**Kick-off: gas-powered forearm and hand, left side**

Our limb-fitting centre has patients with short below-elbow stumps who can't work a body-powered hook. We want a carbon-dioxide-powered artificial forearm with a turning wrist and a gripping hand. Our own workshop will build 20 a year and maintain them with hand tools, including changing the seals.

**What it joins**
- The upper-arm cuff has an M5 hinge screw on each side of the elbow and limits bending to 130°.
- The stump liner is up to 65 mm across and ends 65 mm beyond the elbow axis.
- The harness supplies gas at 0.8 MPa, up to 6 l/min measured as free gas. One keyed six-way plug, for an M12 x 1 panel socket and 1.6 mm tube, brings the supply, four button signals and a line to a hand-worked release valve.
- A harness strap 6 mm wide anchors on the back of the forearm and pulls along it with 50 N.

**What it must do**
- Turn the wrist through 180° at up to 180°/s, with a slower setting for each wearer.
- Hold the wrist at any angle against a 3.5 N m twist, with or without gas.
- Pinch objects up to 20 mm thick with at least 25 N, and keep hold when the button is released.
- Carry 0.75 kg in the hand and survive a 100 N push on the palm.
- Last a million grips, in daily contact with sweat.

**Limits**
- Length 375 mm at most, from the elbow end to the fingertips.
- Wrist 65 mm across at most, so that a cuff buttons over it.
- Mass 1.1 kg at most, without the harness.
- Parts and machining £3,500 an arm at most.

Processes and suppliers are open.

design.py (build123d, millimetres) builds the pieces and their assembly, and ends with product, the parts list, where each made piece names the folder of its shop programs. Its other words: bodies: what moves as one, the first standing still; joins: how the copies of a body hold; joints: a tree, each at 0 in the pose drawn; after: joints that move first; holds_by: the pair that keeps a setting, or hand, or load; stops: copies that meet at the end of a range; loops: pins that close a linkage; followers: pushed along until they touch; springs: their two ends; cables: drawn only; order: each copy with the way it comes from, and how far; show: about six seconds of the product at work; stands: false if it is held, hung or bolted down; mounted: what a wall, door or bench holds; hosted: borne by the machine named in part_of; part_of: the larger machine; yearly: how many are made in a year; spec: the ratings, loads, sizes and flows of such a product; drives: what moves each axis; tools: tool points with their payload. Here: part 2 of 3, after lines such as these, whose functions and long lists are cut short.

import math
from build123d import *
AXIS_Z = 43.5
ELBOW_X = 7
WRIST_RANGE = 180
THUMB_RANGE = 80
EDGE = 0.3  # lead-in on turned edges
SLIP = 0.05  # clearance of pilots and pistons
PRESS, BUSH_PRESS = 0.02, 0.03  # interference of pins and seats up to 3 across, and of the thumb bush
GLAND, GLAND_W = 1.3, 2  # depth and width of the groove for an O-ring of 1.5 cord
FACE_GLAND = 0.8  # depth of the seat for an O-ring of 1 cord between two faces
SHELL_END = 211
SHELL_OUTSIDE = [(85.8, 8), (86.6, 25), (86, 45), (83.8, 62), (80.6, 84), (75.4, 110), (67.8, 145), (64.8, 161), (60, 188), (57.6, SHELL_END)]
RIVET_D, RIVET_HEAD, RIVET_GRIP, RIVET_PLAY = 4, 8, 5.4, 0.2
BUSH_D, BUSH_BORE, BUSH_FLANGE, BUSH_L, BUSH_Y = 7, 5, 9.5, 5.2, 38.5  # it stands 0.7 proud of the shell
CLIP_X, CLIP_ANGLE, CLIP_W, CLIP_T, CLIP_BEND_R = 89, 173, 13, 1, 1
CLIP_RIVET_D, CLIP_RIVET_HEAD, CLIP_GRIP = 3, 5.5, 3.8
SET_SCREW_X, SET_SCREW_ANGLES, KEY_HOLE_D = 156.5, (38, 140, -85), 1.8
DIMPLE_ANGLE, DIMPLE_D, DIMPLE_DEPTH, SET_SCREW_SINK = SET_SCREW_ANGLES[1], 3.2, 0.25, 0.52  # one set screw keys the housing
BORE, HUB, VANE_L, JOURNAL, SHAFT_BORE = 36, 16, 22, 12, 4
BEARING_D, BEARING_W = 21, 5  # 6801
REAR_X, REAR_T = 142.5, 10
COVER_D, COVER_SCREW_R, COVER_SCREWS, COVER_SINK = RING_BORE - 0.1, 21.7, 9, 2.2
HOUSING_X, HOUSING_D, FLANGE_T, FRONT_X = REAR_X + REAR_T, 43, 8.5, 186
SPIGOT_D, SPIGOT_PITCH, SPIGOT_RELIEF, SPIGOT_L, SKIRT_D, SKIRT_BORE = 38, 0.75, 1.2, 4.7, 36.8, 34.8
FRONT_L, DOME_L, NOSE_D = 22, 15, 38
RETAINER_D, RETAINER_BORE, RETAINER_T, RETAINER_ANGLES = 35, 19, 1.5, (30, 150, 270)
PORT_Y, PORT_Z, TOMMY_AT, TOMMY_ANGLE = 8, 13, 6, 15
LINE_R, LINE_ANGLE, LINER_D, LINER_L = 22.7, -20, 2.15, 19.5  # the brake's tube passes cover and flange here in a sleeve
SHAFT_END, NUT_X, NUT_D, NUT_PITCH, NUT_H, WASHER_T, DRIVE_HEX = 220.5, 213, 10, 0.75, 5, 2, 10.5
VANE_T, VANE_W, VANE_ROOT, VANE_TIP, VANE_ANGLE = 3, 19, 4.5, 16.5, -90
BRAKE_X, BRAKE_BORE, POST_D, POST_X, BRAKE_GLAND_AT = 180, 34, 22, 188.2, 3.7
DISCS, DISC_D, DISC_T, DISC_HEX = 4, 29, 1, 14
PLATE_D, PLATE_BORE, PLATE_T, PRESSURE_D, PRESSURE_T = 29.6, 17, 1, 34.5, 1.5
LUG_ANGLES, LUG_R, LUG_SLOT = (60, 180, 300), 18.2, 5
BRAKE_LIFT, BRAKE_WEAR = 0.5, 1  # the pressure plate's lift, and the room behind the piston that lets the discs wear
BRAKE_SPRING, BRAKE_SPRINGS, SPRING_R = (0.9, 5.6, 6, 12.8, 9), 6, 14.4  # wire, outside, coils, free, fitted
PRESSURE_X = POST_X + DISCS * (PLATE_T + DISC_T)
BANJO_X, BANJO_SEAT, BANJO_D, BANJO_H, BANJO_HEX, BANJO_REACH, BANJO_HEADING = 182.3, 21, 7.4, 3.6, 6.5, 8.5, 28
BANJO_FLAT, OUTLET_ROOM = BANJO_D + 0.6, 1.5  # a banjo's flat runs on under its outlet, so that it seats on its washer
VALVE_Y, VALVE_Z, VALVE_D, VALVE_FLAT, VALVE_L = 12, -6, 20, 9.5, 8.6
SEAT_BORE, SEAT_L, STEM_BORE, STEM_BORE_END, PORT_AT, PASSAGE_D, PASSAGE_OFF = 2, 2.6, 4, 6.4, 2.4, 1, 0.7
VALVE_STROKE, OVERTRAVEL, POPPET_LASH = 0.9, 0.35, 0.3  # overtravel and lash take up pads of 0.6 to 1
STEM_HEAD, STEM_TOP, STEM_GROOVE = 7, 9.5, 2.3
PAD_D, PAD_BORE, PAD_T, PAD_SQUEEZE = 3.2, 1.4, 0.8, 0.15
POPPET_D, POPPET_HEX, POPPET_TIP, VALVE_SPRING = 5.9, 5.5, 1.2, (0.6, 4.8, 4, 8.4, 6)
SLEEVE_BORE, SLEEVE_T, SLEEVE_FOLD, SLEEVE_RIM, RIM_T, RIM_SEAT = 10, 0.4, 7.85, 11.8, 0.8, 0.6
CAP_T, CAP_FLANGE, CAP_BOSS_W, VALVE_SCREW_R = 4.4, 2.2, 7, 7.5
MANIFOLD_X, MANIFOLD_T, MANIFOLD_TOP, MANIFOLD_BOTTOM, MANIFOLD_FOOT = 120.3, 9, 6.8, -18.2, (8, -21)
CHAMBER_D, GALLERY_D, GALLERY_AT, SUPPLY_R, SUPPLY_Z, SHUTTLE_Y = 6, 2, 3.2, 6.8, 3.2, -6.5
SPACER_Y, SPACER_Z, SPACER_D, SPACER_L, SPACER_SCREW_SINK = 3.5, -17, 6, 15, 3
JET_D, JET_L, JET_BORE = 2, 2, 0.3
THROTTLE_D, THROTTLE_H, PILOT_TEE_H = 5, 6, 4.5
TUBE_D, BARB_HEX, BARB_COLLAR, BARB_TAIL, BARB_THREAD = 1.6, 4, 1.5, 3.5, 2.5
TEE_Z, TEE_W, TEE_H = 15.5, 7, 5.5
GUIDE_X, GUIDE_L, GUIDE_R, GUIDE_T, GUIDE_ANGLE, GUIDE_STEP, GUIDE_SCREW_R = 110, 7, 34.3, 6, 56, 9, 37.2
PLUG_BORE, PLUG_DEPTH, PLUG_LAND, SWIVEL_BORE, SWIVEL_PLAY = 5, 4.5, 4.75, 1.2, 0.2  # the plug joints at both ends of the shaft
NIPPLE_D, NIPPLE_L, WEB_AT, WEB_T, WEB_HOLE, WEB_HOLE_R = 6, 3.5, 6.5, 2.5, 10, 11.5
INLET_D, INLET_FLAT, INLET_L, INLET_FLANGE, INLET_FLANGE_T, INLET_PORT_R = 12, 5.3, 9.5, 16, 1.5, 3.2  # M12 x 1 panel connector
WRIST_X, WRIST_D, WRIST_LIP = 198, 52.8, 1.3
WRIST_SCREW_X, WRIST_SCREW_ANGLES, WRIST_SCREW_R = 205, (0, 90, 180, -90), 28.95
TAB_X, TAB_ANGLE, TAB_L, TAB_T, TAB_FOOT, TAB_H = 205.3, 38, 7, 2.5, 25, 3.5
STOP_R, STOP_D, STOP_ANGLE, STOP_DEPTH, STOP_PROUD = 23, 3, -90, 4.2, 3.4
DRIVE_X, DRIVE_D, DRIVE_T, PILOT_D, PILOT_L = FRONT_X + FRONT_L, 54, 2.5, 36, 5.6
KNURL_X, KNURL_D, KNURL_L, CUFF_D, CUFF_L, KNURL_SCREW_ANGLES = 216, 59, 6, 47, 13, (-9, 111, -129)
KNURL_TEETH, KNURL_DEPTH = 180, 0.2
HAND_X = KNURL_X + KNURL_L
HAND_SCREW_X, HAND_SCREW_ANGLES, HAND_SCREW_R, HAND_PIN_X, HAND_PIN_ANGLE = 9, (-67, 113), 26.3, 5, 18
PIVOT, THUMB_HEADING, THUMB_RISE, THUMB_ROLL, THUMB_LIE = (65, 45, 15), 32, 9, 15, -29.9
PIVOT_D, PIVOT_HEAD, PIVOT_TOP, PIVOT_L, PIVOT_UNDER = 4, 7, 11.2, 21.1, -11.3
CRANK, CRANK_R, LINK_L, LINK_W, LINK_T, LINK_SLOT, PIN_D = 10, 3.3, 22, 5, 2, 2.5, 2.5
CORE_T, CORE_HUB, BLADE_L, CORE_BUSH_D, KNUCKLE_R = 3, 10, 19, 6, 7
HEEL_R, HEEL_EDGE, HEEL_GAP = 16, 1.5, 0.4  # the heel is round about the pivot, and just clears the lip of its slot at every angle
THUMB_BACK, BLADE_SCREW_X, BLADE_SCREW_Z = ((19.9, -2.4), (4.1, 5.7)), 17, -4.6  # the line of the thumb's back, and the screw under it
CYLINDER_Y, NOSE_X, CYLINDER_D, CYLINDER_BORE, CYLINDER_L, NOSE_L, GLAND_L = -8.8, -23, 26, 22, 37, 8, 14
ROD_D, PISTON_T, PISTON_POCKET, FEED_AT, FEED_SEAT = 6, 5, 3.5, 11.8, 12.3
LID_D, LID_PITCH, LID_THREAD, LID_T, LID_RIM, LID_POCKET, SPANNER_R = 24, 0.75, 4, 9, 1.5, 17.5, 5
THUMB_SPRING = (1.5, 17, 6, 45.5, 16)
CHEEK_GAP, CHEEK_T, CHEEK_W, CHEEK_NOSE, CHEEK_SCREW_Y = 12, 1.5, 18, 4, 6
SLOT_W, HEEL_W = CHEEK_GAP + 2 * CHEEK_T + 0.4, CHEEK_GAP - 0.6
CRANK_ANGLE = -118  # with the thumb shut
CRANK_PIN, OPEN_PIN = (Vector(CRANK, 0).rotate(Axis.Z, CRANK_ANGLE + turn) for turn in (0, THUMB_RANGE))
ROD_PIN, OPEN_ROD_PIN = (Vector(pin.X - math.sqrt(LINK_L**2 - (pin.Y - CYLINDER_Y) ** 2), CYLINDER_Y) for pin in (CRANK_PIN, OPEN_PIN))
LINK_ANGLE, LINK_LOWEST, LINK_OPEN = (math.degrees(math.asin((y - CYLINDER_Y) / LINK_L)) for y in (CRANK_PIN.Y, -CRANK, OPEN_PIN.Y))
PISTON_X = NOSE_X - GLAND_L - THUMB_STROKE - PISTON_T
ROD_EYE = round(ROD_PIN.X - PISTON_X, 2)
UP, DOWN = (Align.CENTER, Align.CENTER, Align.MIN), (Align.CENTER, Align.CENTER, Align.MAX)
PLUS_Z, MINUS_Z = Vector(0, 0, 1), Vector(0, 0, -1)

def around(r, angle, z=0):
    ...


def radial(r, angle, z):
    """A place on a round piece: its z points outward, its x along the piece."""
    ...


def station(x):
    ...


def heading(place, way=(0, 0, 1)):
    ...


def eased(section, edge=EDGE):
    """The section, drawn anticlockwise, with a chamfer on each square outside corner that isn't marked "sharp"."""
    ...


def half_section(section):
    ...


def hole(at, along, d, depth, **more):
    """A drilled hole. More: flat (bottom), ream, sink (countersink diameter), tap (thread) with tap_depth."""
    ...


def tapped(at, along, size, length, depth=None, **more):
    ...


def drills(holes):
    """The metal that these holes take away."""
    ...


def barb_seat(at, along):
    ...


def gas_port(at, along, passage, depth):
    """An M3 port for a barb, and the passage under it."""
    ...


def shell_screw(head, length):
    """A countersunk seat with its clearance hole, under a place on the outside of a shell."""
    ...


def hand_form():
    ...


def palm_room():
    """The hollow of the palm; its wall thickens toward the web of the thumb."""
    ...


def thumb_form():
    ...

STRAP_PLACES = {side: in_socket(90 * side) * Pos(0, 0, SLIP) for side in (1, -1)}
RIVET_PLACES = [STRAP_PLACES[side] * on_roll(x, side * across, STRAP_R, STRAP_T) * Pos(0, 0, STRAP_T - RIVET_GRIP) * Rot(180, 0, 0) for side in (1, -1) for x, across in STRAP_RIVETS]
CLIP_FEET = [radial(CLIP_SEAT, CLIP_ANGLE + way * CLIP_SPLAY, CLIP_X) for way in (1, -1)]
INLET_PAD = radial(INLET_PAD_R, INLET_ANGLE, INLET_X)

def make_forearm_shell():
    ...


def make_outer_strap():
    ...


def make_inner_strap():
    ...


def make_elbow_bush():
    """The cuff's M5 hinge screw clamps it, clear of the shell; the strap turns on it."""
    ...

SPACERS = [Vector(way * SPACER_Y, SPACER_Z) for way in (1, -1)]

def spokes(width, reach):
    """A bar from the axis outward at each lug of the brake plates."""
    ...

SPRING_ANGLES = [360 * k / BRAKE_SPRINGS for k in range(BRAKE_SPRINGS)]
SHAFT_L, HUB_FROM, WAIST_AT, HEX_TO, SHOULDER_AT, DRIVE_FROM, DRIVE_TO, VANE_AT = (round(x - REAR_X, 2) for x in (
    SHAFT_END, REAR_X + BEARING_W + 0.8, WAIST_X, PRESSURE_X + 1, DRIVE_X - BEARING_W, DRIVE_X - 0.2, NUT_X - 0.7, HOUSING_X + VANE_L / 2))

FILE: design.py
def lugged(d):
    """A plate's outline; its lugs lie in the slots of the housing."""
    with BuildSketch(mode=Mode.PRIVATE) as outline:
        add(spokes(LUG_SLOT - 0.2, SPIGOT_D))
        Circle(LUG_R, mode=Mode.INTERSECT)
        Circle(d / 2)
    return outline.sketch


def make_lugged_plate(d, thickness):
    with BuildPart() as plate:
        extrude(lugged(d), thickness, dir=PLUS_Z)
        Cylinder(PLATE_BORE / 2, thickness, align=UP, mode=Mode.SUBTRACT)
    return plate.part


def make_brake_plate():
    return make_lugged_plate(PLATE_D, PLATE_T)


def make_pressure_plate():
    return make_lugged_plate(PRESSURE_D, PRESSURE_T)


def disc_outline():
    with BuildSketch(mode=Mode.PRIVATE) as outline:
        Circle(DISC_D / 2)
        RegularPolygon(DISC_HEX / 2 + SLIP, 6, major_radius=False, mode=Mode.SUBTRACT)
    return outline.sketch


def make_brake_disc():
    """It slides on the shaft's hexagon and runs dry."""
    with BuildPart() as disc:
        extrude(disc_outline(), DISC_T, dir=PLUS_Z)
    return disc.part


def make_coil(wire, outside, coils, free, fitted):
    with BuildPart() as coil:
        Cylinder(outside / 2, fitted, align=UP)
        Cylinder(outside / 2 - wire, fitted, align=UP, mode=Mode.SUBTRACT)
    return coil.part


def make_brake_spring():
    return make_coil(*BRAKE_SPRING)


def make_valve_spring():
    return make_coil(*VALVE_SPRING)


def make_thumb_spring():
    """Shot-peened, since every grip works it through the piston's whole stroke, then coated with zinc flake against rust."""
    return make_coil(*THUMB_SPRING)


# ---------------------------------------------------------------- valves and lines

# The pieces of a valve's end share one frame: z runs outward from the manifold's face, and the ports point along y.
VALVE_BODY = eased([(SEAT_BORE, 0, "sharp"), (VALVE_D, 0), (VALVE_D, VALVE_L), (SLEEVE_RIM + 0.2, VALVE_L, "sharp"), (SLEEVE_RIM + 0.2, VALVE_L - RIM_SEAT), (SLEEVE_BORE, VALVE_L - RIM_SEAT),
                    (SLEEVE_BORE, STEM_BORE_END), (STEM_BORE, STEM_BORE_END), (STEM_BORE, SEAT_L), (SEAT_BORE, SEAT_L, "sharp")])
VALVE_SCREWS = [around(VALVE_SCREW_R, a) for a in (90, -90)]


def valve_port(z):
    """An M3 port in the flat, with a passage to the axis on its inner side."""
    return [barb_seat((0, VALVE_FLAT, z), (0, -1, 0)), hole((0, VALVE_FLAT, z - PASSAGE_OFF), (0, -1, 0), PASSAGE_D, VALVE_FLAT - 0.5)]


GRIP_VALVE_HOLES = [*valve_port(PORT_AT), *[hole(p, PLUS_Z, 2.2, VALVE_L + 0.5) for p in VALVE_SCREWS],
                    hole((0, -VALVE_D / 2, STEM_BORE_END + 0.3), (0, 1, 0), PASSAGE_D, (VALVE_D - SLEEVE_BORE) / 2 + 0.6)]  # vents the room under the sleeve
SUPPLY_PLUG = radial(VALVE_D / 2, 180, SUPPLY_Z)
WRIST_VALVE_HOLES = [*GRIP_VALVE_HOLES, hole((0, -SUPPLY_R, 0), PLUS_Z, PASSAGE_D, SUPPLY_Z),  # the supply, from the manifold to the stem's bore by a plugged cross hole
                     tapped(SUPPLY_PLUG.position, (0, 1, 0), 3, 3.8), hole(SUPPLY_PLUG.position, (0, 1, 0), PASSAGE_D, (VALVE_D - STEM_BORE) / 2 + 0.3)]


def make_valve_body(holes):
    with BuildPart() as body:
        revolve(half_section(VALVE_BODY), Axis.Z)
        split(bisect_by=Plane.ZX.offset(VALVE_FLAT), keep=Keep.BOTTOM)
        add(drills(holes), mode=Mode.SUBTRACT)
    return body.part


def make_wrist_valve_body():
    """Three ways: at rest its port lies open to the supply; the stem's pad shuts that as the poppet opens the exhaust."""
    return make_valve_body(WRIST_VALVE_HOLES)


def make_grip_valve_body():
    """Two ways, shut at rest: one fills the thumb cylinder and one vents it."""
    return make_valve_body(GRIP_VALVE_HOLES)


PAD_SET, STEM_TRAVEL = PAD_T - PAD_SQUEEZE, VALVE_STROKE + OVERTRAVEL
STEM_TIP, STEM_NOSE, STEM_SEAL = POPPET_TIP + POPPET_LASH, SEAT_L + PAD_SET + VALVE_STROKE, SEAT_L + PAD_SET + VALVE_STROKE + 1.15
VALVE_STEM = eased([(0, STEM_TIP), (PAD_BORE, STEM_TIP), (PAD_BORE, STEM_NOSE), (STEM_BORE - SLIP, STEM_NOSE), (STEM_BORE - SLIP, STEM_SEAL - 0.65, "sharp"), (STEM_GROOVE, STEM_SEAL - 0.65),
                    (STEM_GROOVE, STEM_SEAL + 0.65), (STEM_BORE - SLIP, STEM_SEAL + 0.65, "sharp"), (STEM_BORE - SLIP, STEM_BORE_END + STEM_TRAVEL), (STEM_HEAD, STEM_BORE_END + STEM_TRAVEL),
                    (STEM_HEAD, STEM_TOP), (0, STEM_TOP)], 0.2)


def make_valve_stem():
    """The sleeve rolls on its head, and its pin pushes the poppet. In the wrist valve the pin centres a pad, and the stem stops on that; in the grip valve its head stops on the body."""
    with BuildPart() as stem:
        revolve(half_section(VALVE_STEM), Axis.Z)
    return stem.part


POPPET_BACK = (VALVE_SPRING[4] - MANIFOLD_T) / 2
VALVE_POPPET = eased([(0, POPPET_BACK - 1), (3.4, POPPET_BACK - 1), (3.4, POPPET_BACK), (POPPET_D, POPPET_BACK, "sharp"), (POPPET_D, -PAD_SET), (PAD_BORE, -PAD_SET), (PAD_BORE, POPPET_TIP), (0, POPPET_TIP)], 0.15)


def make_valve_poppet():
    """The turned corners of its hexagon guide it in the reamed chamber, and the gas passes the flats. Its pin centres the pad and meets the stem's pin end to end."""
    with BuildPart() as poppet:
        revolve(half_section(VALVE_POPPET), Axis.Z)
        with BuildSketch():
            RegularPolygon(POPPET_HEX / 2, 6, major_radius=False)
        extrude(amount=MANIFOLD_T, both=True, mode=Mode.INTERSECT)
    return poppet.part


def make_valve_pad():
    with BuildPart() as pad:
        with BuildSketch():
            Circle(PAD_D / 2)
            Circle(PAD_BORE / 2, mode=Mode.SUBTRACT)
        extrude(amount=PAD_T)
    return pad.part


CAP_ROOM, CAP_BORE, CAP_BOSS_FROM = STEM_TOP + SLEEVE_T - VALVE_L, SLEEVE_BORE - 2 * SLEEVE_T, -1
VALVE_CAP = eased([(CAP_BORE, 0, "sharp"), (VALVE_D, 0), (VALVE_D, CAP_T), (0, CAP_T), (0, CAP_ROOM), (CAP_BORE, CAP_ROOM)])
VALVE_CAP_HOLES = [*valve_port(CAP_T / 2), *[hole(p + PLUS_Z * CAP_FLANGE, MINUS_Z, 2.2, CAP_FLANGE + 0.5) for p in VALVE_SCREWS]]


def cap_boss():
    with BuildSketch(mode=Mode.PRIVATE) as outline:
        SlotCenterPoint((0, VALVE_D / 4 + 1), (0, CAP_BOSS_FROM + CAP_BOSS_W / 2), CAP_BOSS_W)
    return outline.sketch


def make_valve_cap():
    """The pilot's passage runs along its floor, so the gas reaches all of the sleeve."""
    with BuildPart() as cap:
        revolve(half_section(VALVE_CAP), Axis.Z)
        with BuildSketch(Plane.XY.offset(CAP_FLANGE)):
            Circle(VALVE_D)
            add(cap_boss(), mode=Mode.SUBTRACT)
        extrude(amount=CAP_T, mode=Mode.SUBTRACT)
        split(bisect_by=Plane.ZX.offset(VALVE_FLAT), keep=Keep.BOTTOM)
        add(drills(VALVE_CAP_HOLES), mode=Mode.SUBTRACT)
    return cap.part


WRIST_CHAMBER, GRIP_CHAMBER = Vector(VALVE_Y, VALVE_Z), Vector(-VALVE_Y, VALVE_Z)
SUPPLY_AT, MIDWAY, JET_SEAT = WRIST_CHAMBER - Vector(0, SUPPLY_R), PLUS_Z * MANIFOLD_T / 2, BARB_THREAD + 1.5 + JET_L
GALLERY_WAY, GALLERY_L = GRIP_CHAMBER.normalized(), GRIP_CHAMBER.length + VALVE_FLAT
MANIFOLD_PORTS = [Location(Plane(at, x_dir=PLUS_Z, z_dir=way)) for at, way in (  # supply, exhaust, dump line, and the gallery's mouth
    (MIDWAY + (VALVE_Y, MANIFOLD_BOTTOM), (0, -1, 0)), (MIDWAY + (VALVE_Y, MANIFOLD_TOP), (0, 1, 0)), ((0, MANIFOLD_TOP, GALLERY_AT), (0, 1, 0)), (GALLERY_WAY * GALLERY_L + PLUS_Z * GALLERY_AT, GALLERY_WAY))]
FRONT_FACE, SHUTTLE_SEAT = PLUS_Z * MANIFOLD_T, Pos(SHUTTLE_Y, 0) * radial(MANIFOLD_TOP, 0, MANIFOLD_T / 2)
MANIFOLD_HOLES = [
    *[hole(p + FRONT_FACE, MINUS_Z, CHAMBER_D, MANIFOLD_T + 1.5, ream=True) for p in (WRIST_CHAMBER, GRIP_CHAMBER)], hole(SUPPLY_AT + FRONT_FACE, MINUS_Z, 1.2, MANIFOLD_T + 0.5),
    *[hole(p + face, way, d, FACE_GLAND, flat=True) for p, d in ((WRIST_CHAMBER, 8.6), (GRIP_CHAMBER, 8.6), (SUPPLY_AT, 3.8)) for face, way in ((FRONT_FACE, MINUS_Z), (Vector(), PLUS_Z))],
    *[tapped(centre + p + FRONT_FACE, MINUS_Z, 2, MANIFOLD_T + 1) for centre in (WRIST_CHAMBER, GRIP_CHAMBER) for p in VALVE_SCREWS],
    hole(FRONT_FACE, MINUS_Z, PLUG_BORE, PLUG_DEPTH, flat=True, ream=True, sink=PLUG_BORE + 2 * EDGE), hole(FRONT_FACE, MINUS_Z, GALLERY_D, MANIFOLD_T - GALLERY_AT + 0.5),
    *[h for p in SPACERS for h in (hole(p + FRONT_FACE, MINUS_Z, SPACER_D + 0.1, MANIFOLD_X + MANIFOLD_T + SPACER_L - REAR_X, flat=True), hole(p + FRONT_FACE, MINUS_Z, 3.2, MANIFOLD_T + 0.5),
                                   hole(p, PLUS_Z, 5.8, SPACER_SCREW_SINK, flat=True))],
    *[h for port, depth in zip(MANIFOLD_PORTS, (SUPPLY_AT.Y - MANIFOLD_BOTTOM, MANIFOLD_TOP - VALVE_Z - 2, MANIFOLD_TOP)) for h in gas_port(port.position, -heading(port), 1.2, depth)],
    hole(MANIFOLD_PORTS[1].position, (0, -1, 0), JET_D, JET_SEAT, flat=True), tapped(SHUTTLE_SEAT.position, (0, -1, 0), 3, BARB_THREAD + 1)]
GALLERY = [tapped(MANIFOLD_PORTS[3].position, -GALLERY_WAY, 3, 3.8), hole(MANIFOLD_PORTS[3].position, -GALLERY_WAY, GALLERY_D, GALLERY_L)]


def manifold_outline():
    """Its lower corners are cut square to the gallery."""
    side, (foot_y, foot_z) = VALVE_Y + VALVE_D / 2, MANIFOLD_FOOT
    half = [(VALVE_Y + 4, MANIFOLD_TOP), (side, VALVE_Z + 5), (side, (GALLERY_L + side * GALLERY_WAY.X) / GALLERY_WAY.Y),
            ((MANIFOLD_BOTTOM * GALLERY_WAY.Y - GALLERY_L) / GALLERY_WAY.X, MANIFOLD_BOTTOM), (foot_y, MANIFOLD_BOTTOM), (foot_y - 1, foot_z)]
    with BuildSketch(mode=Mode.PRIVATE) as outline:
        Polygon(*half[::-1], *[(-y, z) for y, z in half], align=None)
        fillet(outline.vertices(), 1.6)
    return outline.sketch


def make_manifold():
    """The wrist chamber leads to the exhaust jet, and a bore under it feeds both wrist valves. The grip chamber is open to the thumb's line and the dump line."""
    with BuildPart() as manifold:
        extrude(manifold_outline(), MANIFOLD_T, dir=PLUS_Z)
        add(drills(MANIFOLD_HOLES + GALLERY), mode=Mode.SUBTRACT)
    return manifold.part


def gas_spigot(tip, way):
    """From the tip on: a short land, an O-ring's groove and the start of the second land."""
    near, far, root = tip + way * 0.8, tip + way * (0.8 + GLAND_W), 2.5
    return [(SWIVEL_BORE, tip, "sharp"), (PLUG_LAND, tip), (PLUG_LAND, near, "sharp"), (root, near), (root, far), (PLUG_LAND, far, "sharp")]


PLUG_SEAL, PLUG_REACH = 0.8 + GLAND_W / 2, PLUG_DEPTH - 0.5
SWIVEL_X = (MANIFOLD_X + MANIFOLD_T + REAR_X) / 2
SWIVEL_HALF = round(REAR_X - SWIVEL_X + PLUG_REACH, 2)
SWIVEL_END = [*gas_spigot(-SWIVEL_HALF, 1), (PLUG_LAND, SWIVEL_X - REAR_X + SWIVEL_PLAY), (6, SWIVEL_X - REAR_X + SWIVEL_PLAY)]
SWIVEL_TUBE = eased([*SWIVEL_END, *[(d, -z, *more) for d, z, *more in SWIVEL_END[::-1]]])


def make_swivel_tube():
    """It floats on two O-rings between manifold and shaft, so the thumb's gas passes the wrist without a twisted tube."""
    with BuildPart() as swivel:
        revolve(half_section(SWIVEL_TUBE), Axis.Z)
    return swivel.part


NIPPLE_TIP, NIPPLE_PORT = SHAFT_END - PLUG_REACH - KNURL_X - WEB_AT, tapped((0, 0, NIPPLE_L), MINUS_Z, 3, 3.6, 4.4, flat=True)
HAND_NIPPLE = eased([*gas_spigot(NIPPLE_TIP, 1), (PLUG_LAND, -1), (NIPPLE_D + 2, -1), (NIPPLE_D + 2, 0, "sharp"), (NIPPLE_D + PRESS, 0), (NIPPLE_D + PRESS, NIPPLE_L), (SWIVEL_BORE, NIPPLE_L, "sharp")])


def make_hand_nipple():
    """It plugs into the shaft as the hand goes onto its flange."""
    with BuildPart() as nipple:
        revolve(half_section(HAND_NIPPLE), Axis.Z)
        add(drills([NIPPLE_PORT]), mode=Mode.SUBTRACT)
    return nipple.part


GUIDE_WAYS = [around(GUIDE_R - GUIDE_T / 2, -k * GUIDE_STEP) for k in (1, 2, 3)]
GUIDE_HOLES = [*[hole(p + PLUS_Z * z, way, TUBE_D + 0.2, GUIDE_L / 2 + 0.5, sink=TUBE_D + 1) for z, way in ((GUIDE_L, MINUS_Z), (0, PLUS_Z)) for p in GUIDE_WAYS],
               tapped((0, GUIDE_R, GUIDE_L / 2), (0, -1, 0), 2, GUIDE_T + 1)]


def guide_outline():
    with BuildSketch(mode=Mode.PRIVATE) as outline:
        Circle(GUIDE_R)
        Circle(GUIDE_R - GUIDE_T, mode=Mode.SUBTRACT)
        Polygon((0, 0), *[tuple(around(2 * GUIDE_R, a))[:2] for a in (6, -3 * GUIDE_STEP - 6)], align=None, mode=Mode.INTERSECT)
        fillet(outline.vertices(), 1.5)
    return outline.sketch


def make_tube_guide():
    """It holds three tubes against the wall, in holes that are flared at both ends."""
    with BuildPart() as guide:
        extrude(guide_outline(), GUIDE_L, dir=PLUS_Z)
        add(drills(GUIDE_HOLES), mode=Mode.SUBTRACT)
    return guide.part


# ---------------------------------------------------------------- wrist coupling

WRIST_L = SHELL_END - WRIST_X + WRIST_LIP
WRIST_RING = eased([(WRIST_D - 4, 0), (WRIST_D, 0), (WRIST_D, WRIST_L - WRIST_LIP), (SHELL_OUTSIDE[-1][0], WRIST_L - WRIST_LIP, "sharp"), (SHELL_OUTSIDE[-1][0], WRIST_L), (NOSE_D, WRIST_L), (NOSE_D, 3.5), (WRIST_D - 4, 3.5)])
WRIST_RING_HOLES = [tapped(around(WRIST_D / 2, a, WRIST_SCREW_X - WRIST_X), -around(1, a), 3, 9) for a in WRIST_SCREW_ANGLES]


def stop_slot():
    """The stop pin meets its ends at both ends of the wrist's range."""
    inset = math.degrees(0.15 / STOP_R)
    with BuildSketch(mode=Mode.PRIVATE) as slot:
        with BuildLine(mode=Mode.PRIVATE):
            track = CenterArc((0, 0), STOP_R, 90 - STOP_ANGLE + inset, WRIST_RANGE - 2 * inset)
        SlotArc(track, STOP_D + 0.3)
    return slot.sketch


def tab_pocket():
    with BuildSketch(Plane(radial(TAB_FOOT, TAB_ANGLE, TAB_X - WRIST_X)), mode=Mode.PRIVATE) as outline:
        RectangleRounded(TAB_L + 2.2, TAB_T + 0.1, 1.2)
    return outline.sketch


def make_wrist_ring():
    with BuildPart() as wrist:
        revolve(half_section(WRIST_RING), Axis.Z)
        extrude(Pos(0, 0, WRIST_L - STOP_DEPTH) * stop_slot(), STOP_DEPTH, dir=PLUS_Z, mode=Mode.SUBTRACT)
        extrude(tab_pocket(), 3, mode=Mode.SUBTRACT)
        add(drills(WRIST_RING_HOLES), mode=Mode.SUBTRACT)
    return wrist.part


def make_wrist_tab():
    """It keys the wrist ring to the shell."""
    with BuildPart() as tab:
        Box(TAB_L, TAB_H, TAB_T, align=UP)
    return tab.part


DRIVE_FACE, NUT_SEAT = KNURL_X - DRIVE_X, NUT_X - DRIVE_X
DRIVE_FLANGE = eased([(DRIVE_HEX, 0, "sharp"), (14.8, 0), (14.8, RETAINER_T + 0.5), (32, RETAINER_T + 0.5), (32, DRIVE_FACE - DRIVE_T), (DRIVE_D, DRIVE_FACE - DRIVE_T), (DRIVE_D, DRIVE_FACE), (PILOT_D - SLIP, DRIVE_FACE),
                      (PILOT_D - SLIP, DRIVE_FACE + KNURL_L / 2 - 1.4, "sharp"), (PILOT_D - 2, DRIVE_FACE + KNURL_L / 2 - 1.4), (PILOT_D - 2, DRIVE_FACE + KNURL_L / 2 + 1.4),
                      (PILOT_D - SLIP, DRIVE_FACE + KNURL_L / 2 + 1.4, "sharp"), (PILOT_D - SLIP, DRIVE_FACE + PILOT_L), (29, DRIVE_FACE + PILOT_L), (29, DRIVE_FACE + 0.5),
                      (25, DRIVE_FACE + 0.5), (25, NUT_SEAT), (DRIVE_HEX, NUT_SEAT, "sharp")])
DRIVE_FLANGE_HOLES = [hole(around(STOP_R, STOP_ANGLE, DRIVE_FACE), MINUS_Z, STOP_D - PRESS, DRIVE_T + 1.5, ream=True)]


def make_drive_flange():
    with BuildPart() as flange:
        revolve(half_section(DRIVE_FLANGE), Axis.Z)
        with BuildSketch():
            RegularPolygon(DRIVE_HEX / 2, 6, major_radius=False)
        extrude(amount=NUT_SEAT, mode=Mode.SUBTRACT)
        add(drills(DRIVE_FLANGE_HOLES), mode=Mode.SUBTRACT)
    return flange.part


HAND_RING = eased([(PILOT_D, 0), (KNURL_D, 0), (KNURL_D, KNURL_L), (CUFF_D, KNURL_L), (CUFF_D, KNURL_L + CUFF_L), (CUFF_D - 3, KNURL_L + CUFF_L), (CUFF_D - 7, KNURL_L + CUFF_L - 2.5),
                   (CUFF_D - 7, WEB_AT + WEB_T), (NIPPLE_D, WEB_AT + WEB_T, "sharp"), (NIPPLE_D, WEB_AT, "sharp"), (PILOT_D, WEB_AT)], 0.5)
WEB_HOLES = [hole(around(WEB_HOLE_R, a, WEB_AT + WEB_T), MINUS_Z, WEB_HOLE, WEB_T + 0.5, flat=True) for a in range(0, 360, 60)]
HAND_RING_HOLES = [
    hole(around(STOP_R, STOP_ANGLE), PLUS_Z, STOP_D + 0.1, 4.2),
    *[tapped(around(KNURL_D / 2, a, KNURL_L / 2), -around(1, a), 2.5, 12.5) for a in KNURL_SCREW_ANGLES],
    *[tapped(around(CUFF_D / 2, a, KNURL_L + HAND_SCREW_X), -around(1, a), 2.5, 5.5) for a in HAND_SCREW_ANGLES],
    hole(around(CUFF_D / 2, HAND_PIN_ANGLE, KNURL_L + HAND_PIN_X), -around(1, HAND_PIN_ANGLE), 2 - PRESS, 6, ream=True)]


def make_hand_ring():
    """Its large diameter is knurled, and its web carries the gas nipple."""
    with BuildPart() as knurled:
        revolve(half_section(HAND_RING), Axis.Z)
        with BuildSketch():
            with PolarLocations(KNURL_D / 2 - KNURL_DEPTH, KNURL_TEETH):
                Polygon((0, 0), (0.3, -0.4), (0.3, 0.4), align=None)
        extrude(amount=KNURL_L, mode=Mode.SUBTRACT)
        add(drills(HAND_RING_HOLES + WEB_HOLES), mode=Mode.SUBTRACT)
    return knurled.part


# ---------------------------------------------------------------- hand

THUMB_FRAME = Pos(PIVOT) * Rot(0, 0, THUMB_HEADING) * Rot(0, -THUMB_RISE, 0) * Rot(-THUMB_ROLL, 0, 0)
HAND_SCREWS = [Plane.YZ.location * radial(HAND_SCREW_R, a, HAND_SCREW_X) for a in HAND_SCREW_ANGLES]
BLADE_SCREW = Pos(BLADE_SCREW_X, CRANK_PIN.Y, BLADE_SCREW_Z) * Rot(180, 0, 0)
HAND_PIN = Plane.YZ.location * radial(HAND_SCREW_R, HAND_PIN_ANGLE, HAND_PIN_X)


def make_hand_shell():
    """Palm and four rigid fingers in one piece, hollow from the wrist."""
    drive, way_in = Plane(THUMB_FRAME), 75
    across_drive = Plane(THUMB_FRAME * Pos(NOSE_X + 0.2, CYLINDER_Y) * Plane.YZ.location)
    with BuildPart() as hand:
        add(hand_form())
        split(bisect_by=Plane.YZ)
        add(palm_room(), mode=Mode.SUBTRACT)
        with BuildSketch(Plane.YZ):
            Circle(CUFF_D / 2 + 0.1)
        extrude(amount=CUFF_L + 0.5, mode=Mode.SUBTRACT)
        with BuildSketch(across_drive):  # the cylinder's bed
            Circle(CYLINDER_D / 2 + 0.2)
        extrude(amount=-way_in, mode=Mode.SUBTRACT)
        with BuildSketch(across_drive.offset(-FEED_AT + BANJO_D / 2 + 0.5)):  # room for its banjo
            Rectangle(BANJO_D + 1.2, FEED_SEAT + BANJO_H + 3, align=(Align.CENTER, Align.MAX))
        extrude(amount=-way_in, mode=Mode.SUBTRACT)
        with BuildSketch(drive):  # the slot that the thumb swings in
            outer, inner, lip = CORE_HUB / 2 + 0.4, CYLINDER_Y - CHEEK_W / 2 - 0.5, CRANK_PIN.Y - CRANK_R - 0.7
            Circle(HEEL_R + HEEL_GAP)
            split(bisect_by=Plane.XZ)
            back = [tuple(Vector(p).rotate(Axis.Z, THUMB_RANGE))[:2] for p in THUMB_BACK]
            Polygon((NOSE_X - way_in, outer), (NOSE_X - way_in, inner), (NOSE_X + 2, inner), (-12, lip), (12, lip), (12, 16), *back, (back[-1][0], outer), align=None)
            Circle(KNUCKLE_R + 0.4)
        extrude(amount=SLOT_W / 2, both=True, mode=Mode.SUBTRACT)
        with Locations(THUMB_FRAME):
            Cylinder(PIVOT_D / 2 + 0.05, 2 * PIVOT_TOP + 4, mode=Mode.SUBTRACT)
        add(THUMB_FRAME * Pos(0, 0, PIVOT_TOP) * Solid.revolve(half_section([(0, -2), (PIVOT_HEAD - 3, -2), (PIVOT_HEAD, -0.5), (PIVOT_HEAD, 4), (0, 4)]).face(), 360, Axis.Z), mode=Mode.SUBTRACT)
        with Locations(*HAND_SCREWS, THUMB_FRAME * Pos(0, 0, PIVOT_UNDER) * Rot(180, 0, 0)):
            add(Solid.revolve(shell_screw(5.3, 4).face(), 360, Axis.Z), mode=Mode.SUBTRACT)
        with Locations(HAND_PIN):
            Cylinder(1.05, 8, mode=Mode.SUBTRACT)
    return hand.part


def heel_outline(play=0, reach=HEEL_R):
    """The core's wide part, from the hub back to the heel; its front runs beside the crank."""
    hub, low = CORE_HUB / 2 + play, CRANK_PIN.Y - CRANK_R - play
    front = Vector(hub, 0).rotate(Axis.Z, CRANK_ANGLE + 90)
    with BuildSketch(mode=Mode.PRIVATE) as outline:
        Polygon((0, hub), (-reach, hub), (-reach, low), (front.X + (low - front.Y) / math.tan(math.radians(CRANK_ANGLE)), low), (front.X, front.Y), align=None)
        Circle(hub)
        Circle(reach, mode=Mode.INTERSECT)
    return outline.sketch


def core_outline(play=0):
    """The heel, and the blade that reaches into the thumb."""
    with BuildSketch(mode=Mode.PRIVATE) as outline:
        Polygon((0, 0), (CRANK_PIN.X, CRANK_PIN.Y), (BLADE_L, CRANK_PIN.Y), align=None)
        offset(amount=CRANK_R + play)
        add(heel_outline(play))
        fillet(outline.vertices().filter_by(lambda v: v.X > 1 and v.Y > 0), 4)
    return outline.sketch

def make_thumb():
    """It slides along x onto the blade of its core, and one screw from below holds it there. The core carries its heel on, into the hand."""
    lying = Plane.XY.rotated((0, 0, THUMB_LIE))
    with BuildPart() as thumb:
        add(lying.location * thumb_form())
        with BuildSketch(Plane.XZ.rotated((0, 0, -135))) as heel:
            with Locations((HEEL_R, 0)):
                Rectangle(HEEL_R - KNUCKLE_R + 1, HEEL_W, align=(Align.MAX, Align.CENTER))
            fillet(heel.vertices().group_by(Axis.X)[-1], HEEL_EDGE)
        revolve(axis=Axis.Z, revolution_arc=95)
        with BuildSketch(lying):  # trimmed behind the heel
            Polygon((-2.2, 0), (-2.2, -30), (-20, -30), (-20, 15), (0, 15), (0, 0), align=None)
        extrude(amount=SLOT_W, both=True, mode=Mode.SUBTRACT)
        Cylinder(KNUCKLE_R, HEEL_W)
        with BuildSketch():  # room for the core
            add(heel_outline(0.2, 2 * HEEL_R))
            with Locations((-2.5, 0)):
                Rectangle(10, 10, align=(Align.MAX, Align.MIN))
        extrude(amount=SLOT_W, both=True, mode=Mode.SUBTRACT)
        for way in (1, -1):  # room for the cheeks
            with BuildSketch(Plane.XY.offset(way * HEEL_W / 2)):
                Polygon((-20, 0), (-20, -19.2), (3.4, -3.3), (3.4, 0), align=None)
            extrude(amount=way * 4, mode=Mode.SUBTRACT)
        extrude(core_outline(0.1), CORE_T / 2 + 0.1, both=True, mode=Mode.SUBTRACT)
        with Locations(BLADE_SCREW):
            add(Solid.revolve(shell_screw(5.3, 7).face(), 360, Axis.Z), mode=Mode.SUBTRACT)
            Cylinder(5.3 / 2, 6, align=UP, mode=Mode.SUBTRACT)
    return thumb.part


BUSH_COLLAR_D, BUSH_SINK = 8, 1.3
THUMB_CORE_HOLES = [hole((0, 0, HEEL_W / 2), MINUS_Z, CORE_BUSH_D, HEEL_W + 1.5, ream=True), hole(CRANK_PIN + PLUS_Z * HEEL_W / 2, MINUS_Z, PIN_D - PRESS, HEEL_W + 1.5, ream=True),
                    tapped((BLADE_SCREW_X, CRANK_PIN.Y, CORE_T / 2), MINUS_Z, 2.5, CORE_T + 1), hole((0, 0, HEEL_W / 2), MINUS_Z, BUSH_COLLAR_D + 0.1, BUSH_SINK, flat=True)]
FORK_ANGLE = round(LINK_OPEN + 90 - THUMB_RANGE)  # the floor of the link's slot lies along the link when the thumb is open
FORK_FLOOR = round(CRANK * math.cos(math.radians(CRANK_ANGLE - FORK_ANGLE)) + LINK_W / 2 + 0.3, 1)


def make_thumb_core():
    """Its heel keeps the hand's slot shut as the thumb opens; only the link's slit, too narrow for a finger, stays open."""
    with BuildPart() as core:
        extrude(core_outline(), CORE_T / 2, both=True)
        extrude(heel_outline(), HEEL_W / 2, both=True)
        with Locations(Rot(0, 0, FORK_ANGLE) * Pos(FORK_FLOOR, 0)):
            Box(HEEL_R, 2 * HEEL_R, LINK_SLOT, align=(Align.MAX, Align.CENTER, Align.CENTER), mode=Mode.SUBTRACT)
        add(drills(THUMB_CORE_HOLES), mode=Mode.SUBTRACT)
    return core.part


BUSH_HALF = CHEEK_GAP / 2 - 0.1
THUMB_BUSH = eased([(PIVOT_D, -BUSH_HALF), (BUSH_COLLAR_D, -BUSH_HALF), (BUSH_COLLAR_D, BUSH_SINK - HEEL_W / 2), (CORE_BUSH_D + BUSH_PRESS, BUSH_SINK - HEEL_W / 2),
                    (CORE_BUSH_D + BUSH_PRESS, BUSH_HALF), (PIVOT_D, BUSH_HALF)])


def make_thumb_bush():
    with BuildPart() as bush:
        revolve(half_section(THUMB_BUSH), Axis.Z)
    return bush.part


PIVOT_SLOT = (1, 0.9)
PIVOT_SCREW = eased([(0, -PIVOT_L), (PIVOT_D - 0.04, -PIVOT_L), (PIVOT_D - 0.04, -2.02), (PIVOT_HEAD, -0.5), (PIVOT_HEAD, 0), (0, 0)], 0.2)
PIVOT_SCREW_HOLES = [tapped((0, 0, -PIVOT_L), PLUS_Z, 2.5, 5.5)]


def make_pivot_screw():
    """It bears in both walls of the hand. The screw in its far end seats on it, so the thumb stays free."""
    with BuildPart() as pivot:
        revolve(half_section(PIVOT_SCREW), Axis.Z)
        Box(2 * PIVOT_HEAD, *PIVOT_SLOT, align=DOWN, mode=Mode.SUBTRACT)
        add(drills(PIVOT_SCREW_HOLES), mode=Mode.SUBTRACT)
    return pivot.part


THUMB_LINK_HOLES = [hole((x, 0, LINK_T), MINUS_Z, PIN_D + SLIP, LINK_T + 1.5, ream=True) for x in (0, LINK_L)]


def link_outline():
    with BuildSketch(mode=Mode.PRIVATE) as outline:
        SlotCenterPoint((LINK_L / 2, 0), (0, 0), LINK_W)
    return outline.sketch


def make_thumb_link():
    """Slim enough to follow the rod into the cylinder's nose."""
    with BuildPart() as link:
        extrude(link_outline(), LINK_T)
        add(drills(THUMB_LINK_HOLES), mode=Mode.SUBTRACT)
    return link.part


CHEEK_SCREWS = [Vector(NOSE_X - NOSE_L / 2, CYLINDER_Y + way * CHEEK_SCREW_Y) for way in (1, -1)]
CHASSIS_CHEEK_HOLES = [hole((0, 0, CHEEK_T), MINUS_Z, PIVOT_D, CHEEK_T + 1.5, ream=True), *[hole(p + PLUS_Z * CHEEK_T, MINUS_Z, 2.2, CHEEK_T + 1) for p in CHEEK_SCREWS]]


def cheek_outline():
    rear, low, high = NOSE_X - NOSE_L + 0.3, CYLINDER_Y - CHEEK_W / 2, CYLINDER_Y + CHEEK_W / 2
    with BuildSketch(mode=Mode.PRIVATE) as outline:
        with BuildLine():
            nose = CenterArc((0, 0), CHEEK_NOSE, -55, 155)
            FilletPolyline(nose @ 1, (NOSE_X, high), (rear, high), (rear, low), (NOSE_X + 2, low), nose @ 0, radius=1.5)
        make_face()
    return outline.sketch


def make_chassis_cheek():
    """Two of these tie the cylinder's nose to the thumb pivot."""
    with BuildPart() as cheek:
        extrude(cheek_outline(), CHEEK_T, dir=PLUS_Z)
        add(drills(CHASSIS_CHEEK_HOLES), mode=Mode.SUBTRACT)
    return cheek.part


ROD_SEAL, ROD_GROOVE, PISTON_GROOVE = -11.5, ROD_D - SLIP + 2 * GLAND, CYLINDER_BORE - 2 * GLAND
THUMB_CYLINDER = eased([(LID_D, -CYLINDER_L, "sharp"), (CYLINDER_D, -CYLINDER_L), (CYLINDER_D, 0), (ROD_D, 0), (ROD_D, ROD_SEAL + 2, "sharp"), (ROD_GROOVE, ROD_SEAL + 2), (ROD_GROOVE, ROD_SEAL),
                        (ROD_D, ROD_SEAL, "sharp"), (ROD_D, -GLAND_L), (CYLINDER_BORE, -GLAND_L), (CYLINDER_BORE, LID_THREAD + 2.4 - CYLINDER_L),
                        (LID_D - LID_PITCH, LID_THREAD + 1.2 - CYLINDER_L), (LID_D - LID_PITCH, LID_THREAD - CYLINDER_L, "sharp"), (LID_D, LID_THREAD - CYLINDER_L)])
THUMB_CYLINDER_HOLES = [
    *[tapped((y, CHEEK_GAP / 2, -NOSE_L / 2), (0, -1, 0), 2, CHEEK_GAP + 1) for y in (CHEEK_SCREW_Y, -CHEEK_SCREW_Y)],
    tapped((0, -FEED_SEAT, -FEED_AT), (0, 1, 0), 3, 3.6),
    hole((0, 3.7 - FEED_SEAT, -GLAND_L), PLUS_Z, 2, GLAND_L - FEED_AT)]


def make_thumb_cylinder():
    with BuildPart() as cylinder:
        revolve(half_section(THUMB_CYLINDER), Axis.Z)
        with Locations(radial(CHEEK_GAP / 2, 0, 0), radial(CHEEK_GAP / 2, 180, 0)):  # flats for the cheeks
            Box(2 * NOSE_L, CYLINDER_D, CYLINDER_D, align=UP, mode=Mode.SUBTRACT)
        with Locations(radial(FEED_SEAT, 180, -FEED_AT - OUTLET_ROOM / 2)):  # flat for the banjo
            Box(BANJO_FLAT + OUTLET_ROOM, CYLINDER_D, 2, align=UP, mode=Mode.SUBTRACT)
        add(drills(THUMB_CYLINDER_HOLES), mode=Mode.SUBTRACT)
    return cylinder.part


LID_FLOOR, LID_SPIGOT = round(PISTON_X + PISTON_POCKET - THUMB_SPRING[4] - (NOSE_X - CYLINDER_L), 2), LID_THREAD - 0.3
CYLINDER_LID = eased([(0, -LID_T), (LID_POCKET + 2.5, -LID_T), (LID_POCKET + 2.5, -LID_RIM), (CYLINDER_D - 0.4, -LID_RIM), (CYLINDER_D - 0.4, 0, "sharp"), (LID_D - 1.2, 0), (LID_D - 1.2, 1.2),
                      (LID_D, 1.2, "sharp"), (LID_D, LID_SPIGOT), (LID_POCKET, LID_SPIGOT), (LID_POCKET, LID_FLOOR), (0, LID_FLOOR)])
CYLINDER_LID_HOLES = [hole((y, 0, -LID_T), PLUS_Z, 2.5, 2.5) for y in (SPANNER_R, -SPANNER_R)]  # for a pin spanner; they vent the spring's room


def make_cylinder_lid():
    with BuildPart() as lid:
        revolve(half_section(CYLINDER_LID), Axis.Z)
        add(drills(CYLINDER_LID_HOLES), mode=Mode.SUBTRACT)
    return lid.part


ROD_L, CLEVIS_L = ROD_EYE + 3, 6
THUMB_PISTON = eased([(LID_POCKET, 0), (CYLINDER_BORE - 0.1, 0), (CYLINDER_BORE - 0.1, 1.5, "sharp"), (PISTON_GROOVE, 1.5), (PISTON_GROOVE, 3.5), (CYLINDER_BORE - 0.1, 3.5, "sharp"), (CYLINDER_BORE - 0.1, PISTON_T - 0.3),
                      (2 * ROD_D, PISTON_T - 0.3), (2 * ROD_D, PISTON_T, "sharp"), (ROD_D - SLIP, PISTON_T), (ROD_D - SLIP, ROD_L), (0, ROD_L), (0, PISTON_POCKET), (LID_POCKET, PISTON_POCKET)])
THUMB_PISTON_HOLES = [hole((0, ROD_D / 2, ROD_EYE), (0, -1, 0), PIN_D - PRESS, ROD_D + 1.5, ream=True)]


def make_thumb_piston():
    with BuildPart() as piston:
        revolve(half_section(THUMB_PISTON), Axis.Z)
        with Locations((0, 0, ROD_L)):  # the clevis for the link
            Box(2 * ROD_D, LINK_SLOT, CLEVIS_L, align=DOWN, mode=Mode.SUBTRACT)
        add(drills(THUMB_PISTON_HOLES), mode=Mode.SUBTRACT)
    return piston.part


# ---------------------------------------------------------------- bought parts

def make_rivet(d, head, grip, solid=False):
    """A semi-tubular or solid rivet as set."""
    with BuildPart() as rivet:
        with BuildSketch(Plane.XZ):
            with BuildLine():
                dome = TangentArc((0, 0.15 * head), (head / 2, 0.2), tangent=(1, 0))
                shank = Polyline(dome @ 1, (head / 2, 0), (d / 2, 0), (d / 2, -grip), (0.75 * d, -grip))
                if solid:
                    peened = TangentArc((0, -grip - 0.4 * d), shank @ 1, tangent=(1, 0))
                    Line(peened @ 0, dome @ 0)
                else:
                    Polyline(shank @ 1, (0.8 * d, -grip - 0.2), (0.7 * d, -grip - 0.7), (0.45 * d, -grip - 0.7), (0.33 * d, -grip), (0.33 * d, 1.5 - grip), (0, 2 - grip), dome @ 0)
            make_face()
        revolve(axis=Axis.Z)
    return rivet.part


def make_countersunk_screw(d, length, cross=False):
    head = 2 * d + 0.3
    with BuildPart() as screw:
        revolve(half_section([(0, -length), (0.8 * d, -length), (d, 0.1 * d - length), (d, (d - head) / 2), (head - 0.2, -0.1), (head - 0.2, 0), (0, 0)]), Axis.Z)
        if cross:
            with BuildSketch(Plane.XZ, Plane.YZ):
                Polygon((-0.55 * d, 0), (-0.15 * d, -0.55 * d), (0.15 * d, -0.55 * d), (0.55 * d, 0), align=None)
            extrude(amount=0.12 * d, both=True, mode=Mode.SUBTRACT)
        else:
            Box(head, 0.27 * d, 0.25 * d, align=DOWN, mode=Mode.SUBTRACT)
    return screw.part


def make_cap_screw(d, length):
    head, key = {2: (3.8, 1.5), 2.5: (4.5, 2), 3: (5.5, 2.5)}[d]
    with BuildPart() as screw:
        revolve(half_section(eased([(0, -length), (d, -length), (d, 0), (head, 0, "sharp"), (head, d), (0, d)], 0.1 * d)), Axis.Z)
        with BuildSketch(Plane.XY.offset(d)):
            RegularPolygon(key / 2, 6, major_radius=False)
        extrude(amount=-0.55 * d, mode=Mode.SUBTRACT)
    return screw.part


def make_pan_screw(d, length):
    with BuildPart() as screw:
        revolve(half_section([(0, -length), (0.76 * d, -length), (d, 0.12 * d - length), (d, 0), (2 * d, 0), (2 * d, 0.35 * d), (1.2 * d, 0.8 * d), (0, 0.8 * d)]), Axis.Z)
        with BuildSketch(Plane.XY.offset(0.8 * d)):
            Rectangle(d, 0.25 * d)
            Rectangle(0.25 * d, d)
        extrude(amount=-0.5 * d, mode=Mode.SUBTRACT)
    return screw.part


def make_set_screw(d, length):
    with BuildPart() as screw:
        revolve(half_section([(0, -length), (0.76 * d, -length), (d, 0.12 * d - length), (d, 0), (0, 0)]), Axis.Z)
        with BuildSketch():
            RegularPolygon(d / 4, 6, major_radius=False)
        extrude(amount=-d / 2, mode=Mode.SUBTRACT)
    return screw.part


def make_dowel(d, length):
    with BuildPart() as dowel:
        Cylinder(d / 2, length, align=UP)
        chamfer(dowel.edges().filter_by(GeomType.CIRCLE), 0.1 * d)
    return dowel.part


def make_nut(d, flats, height):
    with BuildPart() as nut:
        with BuildSketch():
            RegularPolygon(flats / 2, 6, major_radius=False)
        extrude(amount=height)
        bevel = 0.06 * flats
        revolve(half_section([(d, 0), (0.96 * flats, 0), (1.2 * flats, bevel), (1.2 * flats, height - bevel), (0.96 * flats, height), (d, height)]), Axis.Z, mode=Mode.INTERSECT)
    return nut.part


def make_sleeve(bore, outside, length):
    with BuildPart() as sleeve:
        Cylinder(outside / 2, length, align=UP)
        Cylinder(bore / 2, length, align=UP, mode=Mode.SUBTRACT)
    return sleeve.part


def make_shaft_nut():
    return make_nut(NUT_D, 16, NUT_H)


def make_socket_nut():
    return make_nut(INLET_D, 15, 2.5)


def make_shaft_washer():
    return make_sleeve(10.5, 20, WASHER_T)


def make_manifold_spacer():
    return make_sleeve(3.2, SPACER_D, SPACER_L)


def make_bearing_ring(bore, outside):
    with BuildPart() as race:
        revolve(half_section(eased([(bore, 0), (outside, 0), (outside, BEARING_W), (bore, BEARING_W)])), Axis.Z)
    return race.part


def make_o_ring(bore, cord):
    with BuildPart() as seal:
        Torus((bore + cord) / 2, cord / 2)
    return seal.part


def sleeve_section():
    inner, outer, rim, top = STEM_HEAD / 2, SLEEVE_BORE / 2, VALVE_L - RIM_SEAT, STEM_TOP + SLEEVE_T
    with BuildSketch(Plane.XZ, mode=Mode.PRIVATE) as section:
        with BuildLine():
            Polyline((inner, SLEEVE_FOLD), (inner, STEM_TOP), (0, STEM_TOP), (0, top), (inner + SLEEVE_T, top), (inner + SLEEVE_T, SLEEVE_FOLD))
            Polyline((outer, SLEEVE_FOLD), (outer, rim), (SLEEVE_RIM / 2, rim), (SLEEVE_RIM / 2, rim + RIM_T), (outer - SLEEVE_T, rim + RIM_T), (outer - SLEEVE_T, SLEEVE_FOLD))
            for wall in (0, SLEEVE_T):
                TangentArc((inner + wall, SLEEVE_FOLD), (outer - wall, SLEEVE_FOLD), tangent=(0, -1))
        make_face()
    return section.sketch


def make_valve_sleeve():
    """A fabric-backed rolling diaphragm: the cap clamps its rim, and its fold rolls between stem and body without rubbing."""
    with BuildPart() as sleeve:
        revolve(sleeve_section(), Axis.Z)
    return sleeve.part


def make_exhaust_jet():
    return make_sleeve(JET_BORE, JET_D - SLIP, JET_L)


def make_tube_sleeve():
    return make_sleeve(TUBE_D + 2 * SLIP, LINER_D, LINER_L)


def barb_tail(foot):
    tip = foot + BARB_TAIL
    return [(1.2, foot), (1.2, tip - 1.5), (1.5, tip - 1.5), (1.1, tip), (0, tip)]


def make_barb():
    with BuildPart() as barb:
        revolve(half_section([(0, -BARB_THREAD), (3, -BARB_THREAD), (3, 0), (1.2, 0), *barb_tail(BARB_COLLAR)[1:]]), Axis.Z)
        with BuildSketch():
            RegularPolygon(BARB_HEX / 2, 6, major_radius=False)
        extrude(amount=BARB_COLLAR)
        Cylinder(0.4, 8 * BARB_TAIL, mode=Mode.SUBTRACT)
    return barb.part


TEE_MOUTHS = [Pos(0, 0, TEE_H + BARB_COLLAR), *[radial(TEE_W / 2, a, TEE_H - 2) for a in (-90, 90)]]
INLET_MOUTHS = [Pos(around(INLET_PORT_R, a, INLET_FLANGE_T)) for a in range(0, 360, 60)]


def bare_barb():
    return Solid.revolve(half_section([(0, 0), *barb_tail(0)]).face(), 360, Axis.Z)


def make_barb_tee():
    with BuildPart() as tee:
        Box(TEE_W, TEE_W, TEE_H, align=UP)
        chamfer(tee.edges().filter_by(Axis.Z), 1)
        Cylinder(1.5, BARB_THREAD, align=DOWN)
        Cylinder(1.5, TEE_H + BARB_COLLAR, align=UP)
        with Locations(*TEE_MOUTHS):
            add(bare_barb())
            Cylinder(0.4, 2 * TEE_H - 3, mode=Mode.SUBTRACT)
    return tee.part


def make_shuttle_valve():
    """It has the tee's outside. The side barbs are its inlets, and the higher of their pressures leaves by the top."""
    return make_barb_tee()


PILOT_TEE_MOUTHS = [Pos(0, 0, PILOT_TEE_H), radial(BARB_HEX / 2, 0, PILOT_TEE_H - 1.5)]


def make_pilot_tee():
    with BuildPart() as tee:
        Cylinder(1.5, BARB_THREAD, align=DOWN)
        with BuildSketch():
            RegularPolygon(BARB_HEX / 2, 6, major_radius=False)
        extrude(amount=PILOT_TEE_H)
        with Locations(*PILOT_TEE_MOUTHS):
            add(bare_barb())
        Cylinder(0.4, 8 * BARB_TAIL, mode=Mode.SUBTRACT)
        with Locations(PILOT_TEE_MOUTHS[1] * Pos(0, 0, -BARB_HEX / 2)):
            Cylinder(0.35, 2 * BARB_TAIL, align=UP, mode=Mode.SUBTRACT)
    return tee.part


def make_exhaust_throttle():
    """A needle with a lock nut; the gas leaves through the ring of holes under it."""
    with BuildPart() as throttle:
        revolve(half_section([(0, -BARB_THREAD), (3, -BARB_THREAD), (3, 0), (THROTTLE_D - 0.4, 0), (THROTTLE_D - 0.4, THROTTLE_H), (2, THROTTLE_H), (2, THROTTLE_H + 3.5), (0, THROTTLE_H + 3.5)]), Axis.Z)
        for flats, z, height in ((THROTTLE_D, 0, THROTTLE_H / 2), (BARB_HEX, THROTTLE_H, 1.2)):
            with BuildSketch(Plane.XY.offset(z)):
                RegularPolygon(flats / 2, 6, major_radius=False)
            extrude(amount=height)
        with Locations((0, 0, THROTTLE_H + 3.5)):
            Box(3, 0.5, 0.8, align=DOWN, mode=Mode.SUBTRACT)
        with Locations((0, 0, THROTTLE_H - 0.8)):
            Cylinder(0.6, 2 * THROTTLE_H, align=DOWN, mode=Mode.SUBTRACT)
        with Locations(*[radial(0, a, THROTTLE_H - 1.5) for a in (0, 90)]):
            Cylinder(0.4, THROTTLE_D, mode=Mode.SUBTRACT)
    return throttle.part


def make_harness_socket():
    """Its nose takes the harness's plug one way only, and the plug's coupling nut."""
    with BuildPart() as socket:
        with BuildSketch():
            Circle(INLET_D / 2)
            split(bisect_by=Plane.YZ.offset(-INLET_FLAT), keep=Keep.TOP)
        extrude(amount=-INLET_L)
        Cylinder(INLET_FLANGE / 2, INLET_FLANGE_T, align=UP)
        with BuildSketch(Plane.XY.offset(-INLET_L)):
            Circle(INLET_D / 2 - 1.4)
            with Locations((INLET_D / 2 - 1.4, 0)):
                Circle(0.8, mode=Mode.SUBTRACT)
        extrude(amount=5, mode=Mode.SUBTRACT)
        with Locations(*INLET_MOUTHS):
            add(bare_barb())
            Cylinder(0.4, 2 * INLET_L, mode=Mode.SUBTRACT)
    return socket.part


def make_banjo(passage=0.8):
    with BuildPart() as banjo:
        revolve(half_section(eased([(0, -2.8), (3, -2.8), (3, 0), (BANJO_D, 0), (BANJO_D, BANJO_H), (0, BANJO_H)])), Axis.Z)
        with BuildSketch(Plane.XY.offset(BANJO_H)):
            RegularPolygon(BANJO_HEX / 2, 6, major_radius=False)
        extrude(amount=2.3)
        with Locations(Pos(0, 0, BANJO_H / 2) * Rot(0, 90, 0)):
            Cylinder(1.4, BANJO_REACH - BARB_TAIL, align=UP)
            Cylinder(0.7, BANJO_REACH, align=UP)
            Cylinder(passage / 2, BANJO_REACH, align=UP, mode=Mode.SUBTRACT)
        with Locations((0, 0, BANJO_H / 2 + 0.6)):
            Cylinder(0.7, 6, align=DOWN, mode=Mode.SUBTRACT)
    return banjo.part


def make_throttle_banjo():
    return make_banjo(JET_BORE)


# ---------------------------------------------------------------- places in the arm

ARM, REAR = station(0), station(REAR_X)
FLIP = Rot(180, 0, 0)
HAND = Pos(HAND_X, 0, AXIS_Z)
DRIVE = HAND * THUMB_FRAME
CYLINDER = DRIVE * Pos(NOSE_X, CYLINDER_Y) * Plane.YZ.location
PISTON = CYLINDER * Pos(0, 0, PISTON_X - NOSE_X)
LINK = DRIVE * Pos(ROD_PIN) * Rot(0, 0, LINK_ANGLE)
VANE = ARM * radial(0, VANE_ANGLE, REAR_X + VANE_AT)
DIVIDER = station(HOUSING_X + SLIP / 2)
HUB_RINGS = [station(HOUSING_X) * FLIP, station(HOUSING_X + VANE_L)]
BRAKE = station(BRAKE_X + BRAKE_WEAR)
BRAKE_SPRING_SEATS = [ARM * Pos(around(SPRING_R, a, PRESSURE_X + PRESSURE_T)) for a in SPRING_ANGLES]
MANIFOLD = station(MANIFOLD_X)
FACES = [Pos(FRONT_FACE), Rot(0, 180, 0)]
VALVE_ENDS = [MANIFOLD * Pos(chamber) * face for chamber in (WRIST_CHAMBER, GRIP_CHAMBER) for face in FACES]  # supinate, pronate, vent, fill
SUPPLY_ENDS = [MANIFOLD * Pos(SUPPLY_AT) * face for face in FACES]
GALLERY_PLUGS = [MANIFOLD * MANIFOLD_PORTS[3], *[end * SUPPLY_PLUG for end in VALVE_ENDS[:2]]]
EXHAUST, SHUTTLE = MANIFOLD * MANIFOLD_PORTS[1], MANIFOLD * SHUTTLE_SEAT
CAP_PORTS = [end * radial(VALVE_FLAT, 0, VALVE_L + CAP_T / 2) for end in VALVE_ENDS]
PILOT_TEES = [CAP_PORTS[0] * Rot(0, 0, 180), CAP_PORTS[1]]
TEE, INLET, NIPPLE = REAR * Pos(0, TEE_Z) * FLIP, ARM * INLET_PAD * Rot(0, 180, 0), station(KNURL_X + WEB_AT)
PLUGS = [station(SWIVEL_X) * face * Pos(0, 0, PLUG_SEAL - SWIVEL_HALF) for face in (Pos(), FLIP)] + [NIPPLE * Pos(0, 0, NIPPLE_TIP + PLUG_SEAL)]
BARBS = [*[VALVE_ENDS[k] * radial(VALVE_FLAT, 0, PORT_AT) for k in (0, 1, 3)], *CAP_PORTS[2:],
         *[MANIFOLD * port for port in MANIFOLD_PORTS[::2]], *[REAR * Pos(y, PORT_Z) * FLIP for y in (-PORT_Y, PORT_Y)]]
BANJOS = [ARM * radial(BANJO_SEAT, 0, BANJO_X) * Rot(0, 0, 180 + BANJO_HEADING), NIPPLE * Pos(0, 0, NIPPLE_L) * Rot(0, 0, -90),
          CYLINDER * radial(FEED_SEAT, 180, -FEED_AT) * Rot(0, 0, 180)]
CLIP_RIVETS = [ARM * foot * Pos(0, 0, CLIP_GRIP - CLIP_T) for foot in CLIP_FEET]
SET_SCREWS = [ARM * radial(COVER_D / 2 + 5 - SET_SCREW_SINK * (a == DIMPLE_ANGLE), a, SET_SCREW_X) for a in SET_SCREW_ANGLES]
KNURL_SCREWS = [ARM * radial(PILOT_D / 2 - 1 + 10, a, KNURL_X + KNURL_L / 2) for a in KNURL_SCREW_ANGLES]
CHEEK_PLACES = [DRIVE * Pos(p) * side * Pos(0, 0, CHEEK_GAP / 2 + CHEEK_T) for side in (Pos(), FLIP) for p in CHEEK_SCREWS]
ELBOW_BUSHES = [ARM * radial(BUSH_Y, a, ELBOW_X) for a in (90, -90)]

if __name__ == "__main__":
    barb, shell_screw_m3 = make_barb(), make_countersunk_screw(3, 8, cross=True)
    assembly = Compound(children=[
        *[place * make_elbow_bush() for place in ELBOW_BUSHES],  # Elbow bush
        ARM * make_forearm_shell(),  # Forearm shell-1
        ARM * STRAP_PLACES[1] * make_outer_strap(),  # Outer strap-1
        ARM * STRAP_PLACES[-1] * make_inner_strap(),  # Inner strap-1
        *[ARM * place * make_rivet(RIVET_D, RIVET_HEAD, RIVET_GRIP + 0.1) for place in RIVET_PLACES],  # Strap rivet
